**Product: centring ring with fine filter, for DN 63 ISO-K vacuum joints**

**Who needs it and why**
- Vacuum users lose pumps, valves and gauges to dust, chips and splinters from their chambers. They want to protect them at a joint they already have, without lengthening the line.

**Must fit**
- Two ISO 1609 flanges, DN 63: rim 95 mm across, recess 70 mm across and 4.5 mm deep in each.
- Flange faces end up 3.9 mm apart, as in an ordinary joint.
- The user's four claw clamps pull at the flange rim. They clear anything up to 97 mm across.

**Performance**
- Dirt comes from one known side. Hold back particles of 5 µm and larger.
- Free flow area of at least 12 cm², not counting the filter medium itself.
- A fully clogged filter stays whole and in place with 1 bar across it, in either direction.
- Works down to 1e-8 mbar. Helium leak to the room below 1e-8 mbar l/s.
- Takes 1.5 bar absolute inside while venting, equal on both sides of the filter.
- -15 to 150 °C, baking included. No plasma, no wet acids.
- No lubricant anywhere.

**Handling and service**
- At most 140 g: one hand holds it to the flange while the other sets the clamps.
- The joint can be opened and closed again with the same parts.
- The user can clean or replace the filter and the seal on a bench. A simple fitting aid may be supplied.

**Business**
- 1,000 a year.
- Works cost at most 70 euros each, with at most 2,000 euros of tooling in total.

The designer's answer:

**What the joint leaves free**

The two recesses and the 3.9 mm between the faces give 12.9 mm of height inside a 70 mm circle. The filter has to live there. A separate filter housing would offer more area, but it adds length and a second joint, so it is out.

The worst load is a clogged filter with 1 bar across it. Over a 62 mm bore that is 0.1 MPa x 3,019 mm² = 302 N, and it can come from either side.

The layout is an inner ring that centres the flanges and carries a filter pack, an O-ring around it, and an outer ring around that. Collars of 69.8 mm enter the 70 mm recesses with 0.2 mm of play. A rib 3.9 mm thick between them is the metal stop.

**A filter that bears one bar**

A single fine wire cloth is cheap, but over 62 mm it needs backing on both sides. I choose a bought disc of sintered 316L cloth layers, rated 4 µm, 64.5 mm across and 1.7 mm thick. As a plate resting on its rim it sees 1.24 x 0.1 x (31/1.7)² = 41 MPa, so it should bear the load alone.

It lies fine side down on a shoulder of the inner ring. The pressure drop then presses its rim onto the seat, harder as it clogs. The lap is 1.25 mm, or 1.15 mm with the disc pushed to one side.

Splinters would damage the disc, so a steel grid lies on its dirty side and also backs it when gas flows in reverse. The grid is 1 mm sheet with 1.4 mm squares at a pitch of 2 mm, which is 49% open. Inside the 60.3 mm circle left by the retaining ring, that gives 14.0 cm². Round holes of 1.4 mm in the same square rows would give 11.0 cm² and miss the target.

**Holding the pack without play**

Welding the disc in would seal its rim best, but the user could then not replace it. A threaded ring comes out, but dry stainless threads gall and lubricant is barred. A flat circlip in a square groove needs room for the thickest pack. Disc and grid each vary by ±0.05 mm, so the thinnest pack would lie 0.2 mm loose, and dust would pass the rim.

I use an open ring of 3 mm round spring wire that springs outward under a 30° ramp. The ramp turns its outward push into a downward one. The seated ring is 66.3 mm outside and the groove's root is 67.8 mm, so it can still move out by 0.75 mm. On the ramp that is worth 0.75 x tan 30° = 0.43 mm of missing thickness, of which the groove's floor lets the wire use 0.4 mm. At a friction of 0.3 the clamp force is about 115 N, an estimate still to be tested.

The ring passes a 64.7 mm pocket on its way in. Its 8 mm gap closes by 1.6 x π = 5 mm, so the ends stay 3 mm apart. Two notches of 4 mm in the pocket wall let a pick in. One end of the wire lies across a notch, with 0.95 mm free behind it.

This sets the collar heights. Shoulder, disc, grid and wire stack up to 7.0 mm, and the groove's lip is at 6.8 mm. Two equal collars of 2.05 mm would make an 8 mm ring, with only 1.2 mm left above the lip, chamfers included. So the upper collar is 4.05 mm high and the ring 10 mm. That leaves 3.2 mm of metal above the lip and 0.45 mm to the floor of the recess.

**Room for squeezed rubber**

A crushed metal gasket would stand more heat, but it is used up each time the joint closes. At 150 °C an FKM O-ring is enough. I take a standard size, 72.39 x 5.33 mm. On its seat it is stretched 2.5% and the cord thins to 5.27 mm. The flanges squeeze it to 3.9 mm, which is 26%.

Rubber keeps its volume, so it needs somewhere to go. The cord holds π²/4 x 5.33² x 77.72 = 5,450 mm³. On the inside, the rib has a hollow seat of 2 mm radius, 1 mm deep. On the outside, the outer ring has a vee 2.5 mm deep. Together with the space between them they offer about 6,070 mm³, so the rubber fills 90% when cold. Without the vee there would be about 4,600 mm³, and the flanges could not reach their stop unless the rubber pushed the ring further out.

The outer ring also gives the flanges a stop from 83.4 to 93 mm across, near the claws. On the rib alone, which ends at 75.6 mm, the claws would tend to tip the flanges. It backs the O-ring when the line is above room pressure. A 7 mm split lets it spring over the O-ring and follow the bulge.

**Steel inside, aluminium outside**

The inner ring is stainless 304: it sees the vacuum, and its groove takes the wire at each filter change. The grid is 304 too, and the wire is 301 spring steel. The outer ring sees only room air, so it can be aluminium 6061-T6 at about 11 g. In steel it would weigh 33 g and bring the product to about 147 g, over the limit.

**Making a thousand a year**

The tooling budget rules out a punch for 749 openings and an O-ring mould of our own.

- The inner ring is turned from thick tube. Collars, seat, pocket and groove are cut in one chucking, so they run true to each other. The notches are milled afterwards.
- The grid is laser-cut, then deburred and electropolished so that no burr cuts the disc. It has whole openings only, inside a closed rim.
- The snap ring is coiled from wire, larger than it sits and widest opposite the gap, so that it bears all round.
- The outer ring is turned from tube and split last, because it is limp once cut. The vee has a flat root 1.3 mm wide for a narrow blade.
- The filter disc and the O-ring are bought.

**Order of assembly**

Everything is washed and goes together dry. Lay the inner ring down with its shoulder at the bottom, then put in the disc and the grid. Push the wire ring through a tapered sleeve until it snaps out, one end across a notch. Stretch the O-ring over the rib, then spread the outer ring and let it close on the O-ring.

**Check against the brief**

- Flange fit: met. Collars of 69.8 mm, 2.05 and 4.05 mm high, in recesses of 70 x 4.5 mm; faces 3.9 mm apart.
- Clearance to the claws, 97 mm: to be tested. The outer ring is turned to 94 mm; I estimate 95.3 mm when the rubber pushes it open.
- 5 µm: to be tested. The medium is rated 4 µm, but its rim seals metal to metal with no gasket, so the rating is not proven for the whole ring.
- Free area, 12 cm²: met, 14.0 cm². The medium itself limits the flow, to an estimated 1 l/s in molecular flow, so this ring does not suit a line that needs pumping speed at high vacuum.
- 1 bar in the filtering direction: to be tested. I calculate 41 MPa in the disc, but its strength has to be proven.
- 1 bar in reverse: to be tested. Without friction the ramp would close the wire with 300 x tan 30° = 173 N, against about 155 N of spring force, so the hold relies on dry friction. On a pack thicker than nominal the wire bears on the lip's edge. Before release the ramp must be flatter (at 25° the push is 140 N), and the wire must sit further out, clear of that edge, with no less spring force. The grid relies on the disc to share the load. Above about 0.4 bar the disc's rim lifts off its seat and dust can pass. That stays open: the buyer has to say whether it may in a back flow; if not, the wire must press harder.
- 1e-8 mbar and the leak rate: to be tested, the leak with helium and the pressure by outgassing after a bake.
- 1.5 bar absolute: to be tested. The outer ring backs the O-ring.
- -15 to 150 °C: to be tested. FKM suits the range, and I estimate that a nominal cord still fills less than its room when hot. The thickest, 5.46 mm, fills 94% cold, so its hot fill has to be worked out.
- No lubricant: met.
- Mass, 140 g: met, about 125 g.
- Reopening and service: to be tested. Opening the joint uses up no part, though an O-ring that has stayed flat must be replaced. The wire ring comes out with a pick and goes back through the sleeve, which has to be supplied. The pick force is to be tested. The collar wall is at most 0.8 mm thick behind the notches and runs out to nothing in the top chamfer, so a careless pick can dent it. That chamfer must shrink: at 0.5 mm instead of 1.5 mm it leaves 0.3 mm of wall at the top, to be tried with the pick.
- Cost, 70 euros: not costed. Turning from tube, laser cutting, the standard O-ring and the bought disc serve it, and they keep tooling down. Tooling, 2,000 euros: not costed either. Both need quotes, coiling tool and sleeve included.

design.py (build123d, millimetres) builds the pieces and their assembly, and ends with product, the parts list, where each made piece names the folder of its shop programs. Its other words: joins: how the copies of a body hold; order: each copy with the way it comes from, and how far; stands: false if it is held, hung or bolted down; mounted: what a wall, door or bench holds; part_of: the larger machine; carries: the load of its use; yearly: how many are made in a year; spec: the ratings, loads, sizes and flows of such a product; tolerances: datums, sizes and fits that matter, by piece.

FILE: design.py
"""Centering ring with fine filter for DN 63 ISO-K vacuum flanges."""
from math import atan2, cos, degrees, hypot, radians, sin, sqrt, tan

from build123d import *


# Inner ring: fits ISO 1609 flanges of DN 63 (recess 70 x 4.5); its upper collar is 2 higher than a plain ring's
HEIGHT = 10
COLLAR_D = 69.8
RIB_Z = 2.05  # height of the lower collar
RIB_T = 3.9
RIB_D = 75.6
MID = RIB_Z + RIB_T / 2
NOSE = 1.5  # chamfer that leads the upper collar into its flange
EDGE = 0.3  # chamfers of the lower collar
SEAT_D = 73.6  # root of the O-ring's seat
SEAT_R = 2  # fits the bulge of the squeezed cord, which fills it; the free cord rides on its edges
SEAT_W = 2 * sqrt(SEAT_R ** 2 - (SEAT_R - (RIB_D - SEAT_D) / 2) ** 2)
BORE_D = 62
SHOULDER_T = 1.3
POCKET_D = 64.7
LEAD_IN = 0.5
NOTCH_D = 4
NOTCH_CIRCLE = 64.2
NOTCH_COUNT = 2

# Filter pack: the grid faces the dust, so that the pressure drop shuts the cloth's rim on the shoulder; it backs the cloth in a back flow
DISC_D = 64.5
CLOTH_T = 1.7  # sintered layers, stiff enough for 1 bar either way
GRID_T = 1  # sheet within 0.05
GRID_PITCH = 2
OPENING = 1.4
FIELD_D = 61.2  # the openings' middles lie within it, and leave a closed rim
GRID_Z = SHOULDER_T + CLOTH_T

# Snap ring: EN 10270-3 spring wire 1.4310, within 0.03 across and 0.5 in length
WIRE_D = 3
SNAP_D = 66.3
SNAP_GAP = 8
SNAP_FREE_D = 68.5  # mean, before it is sprung in
WIRE_CHAMFER = 0.3
SNAP_R = (SNAP_D - WIRE_D) / 2
SNAP_ARC = 360 - degrees(SNAP_GAP / SNAP_R)
SNAP_Z = GRID_Z + GRID_T + WIRE_D / 2
# The wire springs out under the groove's ramp and wedges the pack onto the shoulder; a pack 0.4 thinner is still clamped
GROOVE_D = 67.8
RAMP = 30  # degrees from level; its height is held within 0.04
GROOVE_FLOOR = GRID_Z + GRID_T - 0.4  # the notches go as deep
GROOVE_LIP = SNAP_Z + (WIRE_D / 2 - (POCKET_D / 2 - SNAP_R) * sin(radians(RAMP))) / cos(radians(RAMP))
RAMP_DROP = (GROOVE_D - POCKET_D) / 2 * tan(radians(RAMP))

# O-ring: ISO 3601 size 336, stretched onto its seat; the two flanges squeeze it 26%, down to the rib
ORING_D = 72.39
CORD = 5.33
ORING_R = RIB_D / 2 + sqrt(CORD ** 2 - SEAT_W ** 2) / 2

# Outer ring, as turned: the O-ring springs it open by 0.2 a side, and once squeezed fills 90% of the room between seat and vee
OUTER_D = 94
LIP_D = 83.4
VEE_W = 3.1
VEE_DEPTH = 2.5
VEE_ROOT = 1.3
VEE_FLANK = degrees(atan2(VEE_DEPTH, (VEE_W - VEE_ROOT) / 2))
RIM_CHAMFER = 0.5
SPLIT = 7

# How the pieces are turned about the axis
NOTCH_ANGLE = 15
GRID_ANGLE = -23
SNAP_ANGLE = 213  # one end is turned on across its notch, so that a pick gets behind it
SPLIT_ANGLE = 201


def make_inner_ring():
    with BuildPart() as ring:
        with BuildSketch(Plane.XZ) as section:
            with Locations((BORE_D / 2, 0)):  # collars
                Rectangle((COLLAR_D - BORE_D) / 2, HEIGHT, align=Align.MIN)
            with Locations((BORE_D / 2, RIB_Z)):  # rib
                Rectangle((RIB_D - BORE_D) / 2, RIB_T, align=Align.MIN)
            with Locations((0, SHOULDER_T)):  # filter pocket
                Rectangle(POCKET_D / 2, HEIGHT, align=Align.MIN, mode=Mode.SUBTRACT)
            chamfer(section.vertices().group_by(Axis.Y)[0], EDGE)
            chamfer(section.vertices().group_by(Axis.Y)[-1].sort_by(Axis.X)[0], LEAD_IN)
            chamfer(section.vertices().group_by(Axis.Y)[-1].sort_by(Axis.X)[-1], NOSE)
            with Locations((SEAT_D / 2 + SEAT_R, MID)):  # O-ring seat
                Circle(SEAT_R, mode=Mode.SUBTRACT)
            Polygon((POCKET_D / 2, GROOVE_FLOOR), (GROOVE_D / 2, GROOVE_FLOOR),  # snap ring groove with its ramp
                    (GROOVE_D / 2, GROOVE_LIP - RAMP_DROP), (POCKET_D / 2, GROOVE_LIP), align=None, mode=Mode.SUBTRACT)
        revolve(axis=Axis.Z)
        with BuildSketch(Plane.XY.offset(GROOVE_FLOOR)):  # notches for a pick
            with PolarLocations(NOTCH_CIRCLE / 2, NOTCH_COUNT):
                Circle(NOTCH_D / 2)
        extrude(amount=HEIGHT, mode=Mode.SUBTRACT)
    return ring.part


def make_filter_cloth():
    with BuildPart() as cloth:
        with BuildSketch():
            Circle(DISC_D / 2)
        extrude(amount=CLOTH_T)
    return cloth.part


def opening_rows():
    """The middles of the grid's openings, row by row."""
    n = int(FIELD_D / 2 / GRID_PITCH)
    steps = [k * GRID_PITCH for k in range(-n, n + 1)]
    return [[(x, y) for x in steps if hypot(x, y) <= FIELD_D / 2] for y in steps]


def make_support_grid():
    with BuildPart() as grid:
        with BuildSketch():
            Circle(DISC_D / 2)
            with Locations(*[at for row in opening_rows() for at in row]):
                Rectangle(OPENING, OPENING, mode=Mode.SUBTRACT)
        extrude(amount=GRID_T)
    return grid.part


def make_snap_ring():
    with BuildPart() as ring:
        with BuildSketch(Plane.XZ):
            with Locations((SNAP_R, 0)):
                Circle(WIRE_D / 2)
        revolve(axis=Axis.Z, revolution_arc=SNAP_ARC)
        chamfer(ring.faces().filter_by(GeomType.PLANE).edges(), WIRE_CHAMFER)
    return ring.part


def make_o_ring():
    with BuildPart() as ring:
        Torus(ORING_R, CORD / 2)  # as stretched on its seat, where the cord thins to 5.27
    return ring.part


def make_outer_ring():
    with BuildPart() as ring:
        with BuildSketch(Plane.XZ) as section:
            with Locations((LIP_D / 2, 0)):
                Rectangle((OUTER_D - LIP_D) / 2, RIB_T, align=(Align.MIN, Align.CENTER))
                chamfer(section.vertices().group_by(Axis.X)[-1], RIM_CHAMFER)
                # vee: its lips ride on the O-ring, its depth takes the bulge
                Trapezoid(VEE_W, VEE_DEPTH, VEE_FLANK, rotation=-90, align=(Align.CENTER, Align.MIN), mode=Mode.SUBTRACT)
        revolve(axis=Axis.Z)
        Box(OUTER_D, SPLIT, HEIGHT, align=(Align.MIN, Align.CENTER, Align.CENTER), mode=Mode.SUBTRACT)
    return ring.part


if __name__ == "__main__":
    assembly = Compound(children=[
        Location((0, 0, 0), NOTCH_ANGLE) * make_inner_ring(),  # Inner ring-1
        Location((0, 0, SHOULDER_T)) * make_filter_cloth(),  # Filter cloth-1
        Location((0, 0, GRID_Z), GRID_ANGLE) * make_support_grid(),  # Support grid-1
        Location((0, 0, SNAP_Z), SNAP_ANGLE) * make_snap_ring(),  # Snap ring-1
        Location((0, 0, MID)) * make_o_ring(),  # O-ring-1
        Location((0, 0, MID), SPLIT_ANGLE) * make_outer_ring(),  # Outer ring-1
    ])

WETTED = ["Inner ring-1", "Filter cloth-1", "Support grid-1", "Snap ring-1", "O-ring-1"]
product = {
    "name": "Centering ring with fine filter, DN 63 ISO-K",
    "yearly": 1000,
    "part_of": "vacuum line",
    "pieces": {
        "Inner ring": {"folder": "inner_ring", "material": "stainless steel 304", "finish": "stainless steel"},
        "Filter cloth": {"bought": f"filter disc, sintered multi-layer 316L wire cloth, 4 um, {DISC_D} x {CLOTH_T} +-0.05, flat to 0.05, fine face calendered, edge sealed",
                         "material": "stainless steel 316L", "finish": "grey stainless steel", "grams": 28},
        "Support grid": {"folder": "support_grid", "material": "stainless steel 304", "finish": "stainless steel"},
        "Snap ring": {"folder": "snap_ring", "material": "stainless spring steel 301", "finish": "stainless steel"},
        "O-ring": {"bought": f"ORING {ORING_D}x{CORD}", "material": "rubber FKM", "finish": "black rubber"},
        "Outer ring": {"folder": "outer_ring", "material": "aluminium 6061-T6", "finish": "aluminium"},
    },
    "joins": [["Snap ring-1", "Inner ring-1", "snap"]],  # the O-ring and the outer ring hold by their own spring
    "order": [
        {"put": ["Inner ring-1"]},
        {"put": ["Filter cloth-1"], "from": [0, 0, 1], "travel": 15},  # fine side down
        {"put": ["Support grid-1"], "from": [0, 0, 1], "travel": 15},
        {"put": ["Snap ring-1"], "from": [0, 0, 1], "travel": 15},  # pushed in through a tapered sleeve that closes it
        {"put": ["O-ring-1"], "from": [0, 0, 1], "travel": 15},  # stretched over the rib
        {"put": ["Outer ring-1"], "from": [0, 0, 1], "travel": 15},  # spread at its split
    ],
    "tolerances": {
        "Inner ring": {"general": "ISO 2768-mK", "datums": [[0, (COLLAR_D + RIB_D) / 4, RIB_Z], [0, COLLAR_D / 2, RIB_Z / 2]],
                       "features": [{"at": [0, COLLAR_D / 2, RIB_Z / 2], "size": "h9", "ra": 1.6},
                                    {"at": [0, COLLAR_D / 2, HEIGHT - 2 * NOSE], "size": "h9", "position": 0.05, "ra": 1.6},
                                    {"at": [0, POCKET_D / 2, GRID_Z], "size": "H10"},
                                    {"at": [0, RIB_D / 2, MID + (SEAT_W + RIB_T) / 4], "size": "js9"},
                                    {"at": [0, (POCKET_D + GROOVE_D) / 4, GROOVE_FLOOR], "place": 0.04},  # and so the ramp, which the same blade cuts
                                    {"at": [0, (COLLAR_D + RIB_D) / 4, RIB_Z + RIB_T], "place": 0.05, "ra": 1.6},
                                    {"at": [0, (BORE_D + POCKET_D) / 4, SHOULDER_T], "place": 0.04, "ra": 0.8}]},
        "Outer ring": {"general": "ISO 2768-mK", "datums": [[0, (LIP_D + OUTER_D) / 4, RIB_T / 2]],
                       "features": [{"at": [0, (LIP_D + OUTER_D) / 4, -RIB_T / 2], "place": 0.05, "ra": 1.6},
                                    {"at": [0, LIP_D / 2, (VEE_W + RIB_T) / 4], "size": "js9"}]},  # before it is split
    },
    "stands": False,
    "mounted": ["Inner ring-1"],  # in use two flanges clamp rib, O-ring and outer ring together
    "carries": [{"on": ["Filter cloth-1"], "newtons": 300},  # design load: 1 bar on a blocked cloth, from above
                {"on": ["Support grid-1"], "newtons": 300, "way": [0, 0, 1]}],  # or a back flow of clean gas; both spread evenly and never at once
    "spec": {
        "mates": [["Inner ring-1", "ISO63 ring"]],
        "size": [OUTER_D, OUTER_D, HEIGHT],
        "grams": 125,
        "vacuum": WETTED,
        "wetted": WETTED,
        "mbar": 1e-8,
        "bar": 1.5,  # absolute
        "bake_c": 150,
        "range_c": [-15, 150],
        "celsius": [-15, 150],
        "flows": [{"of": "air", "bar": 1, "in": [0, 0, SNAP_Z], "out": [0, 0, SHOULDER_T / 2]}],
    },
}
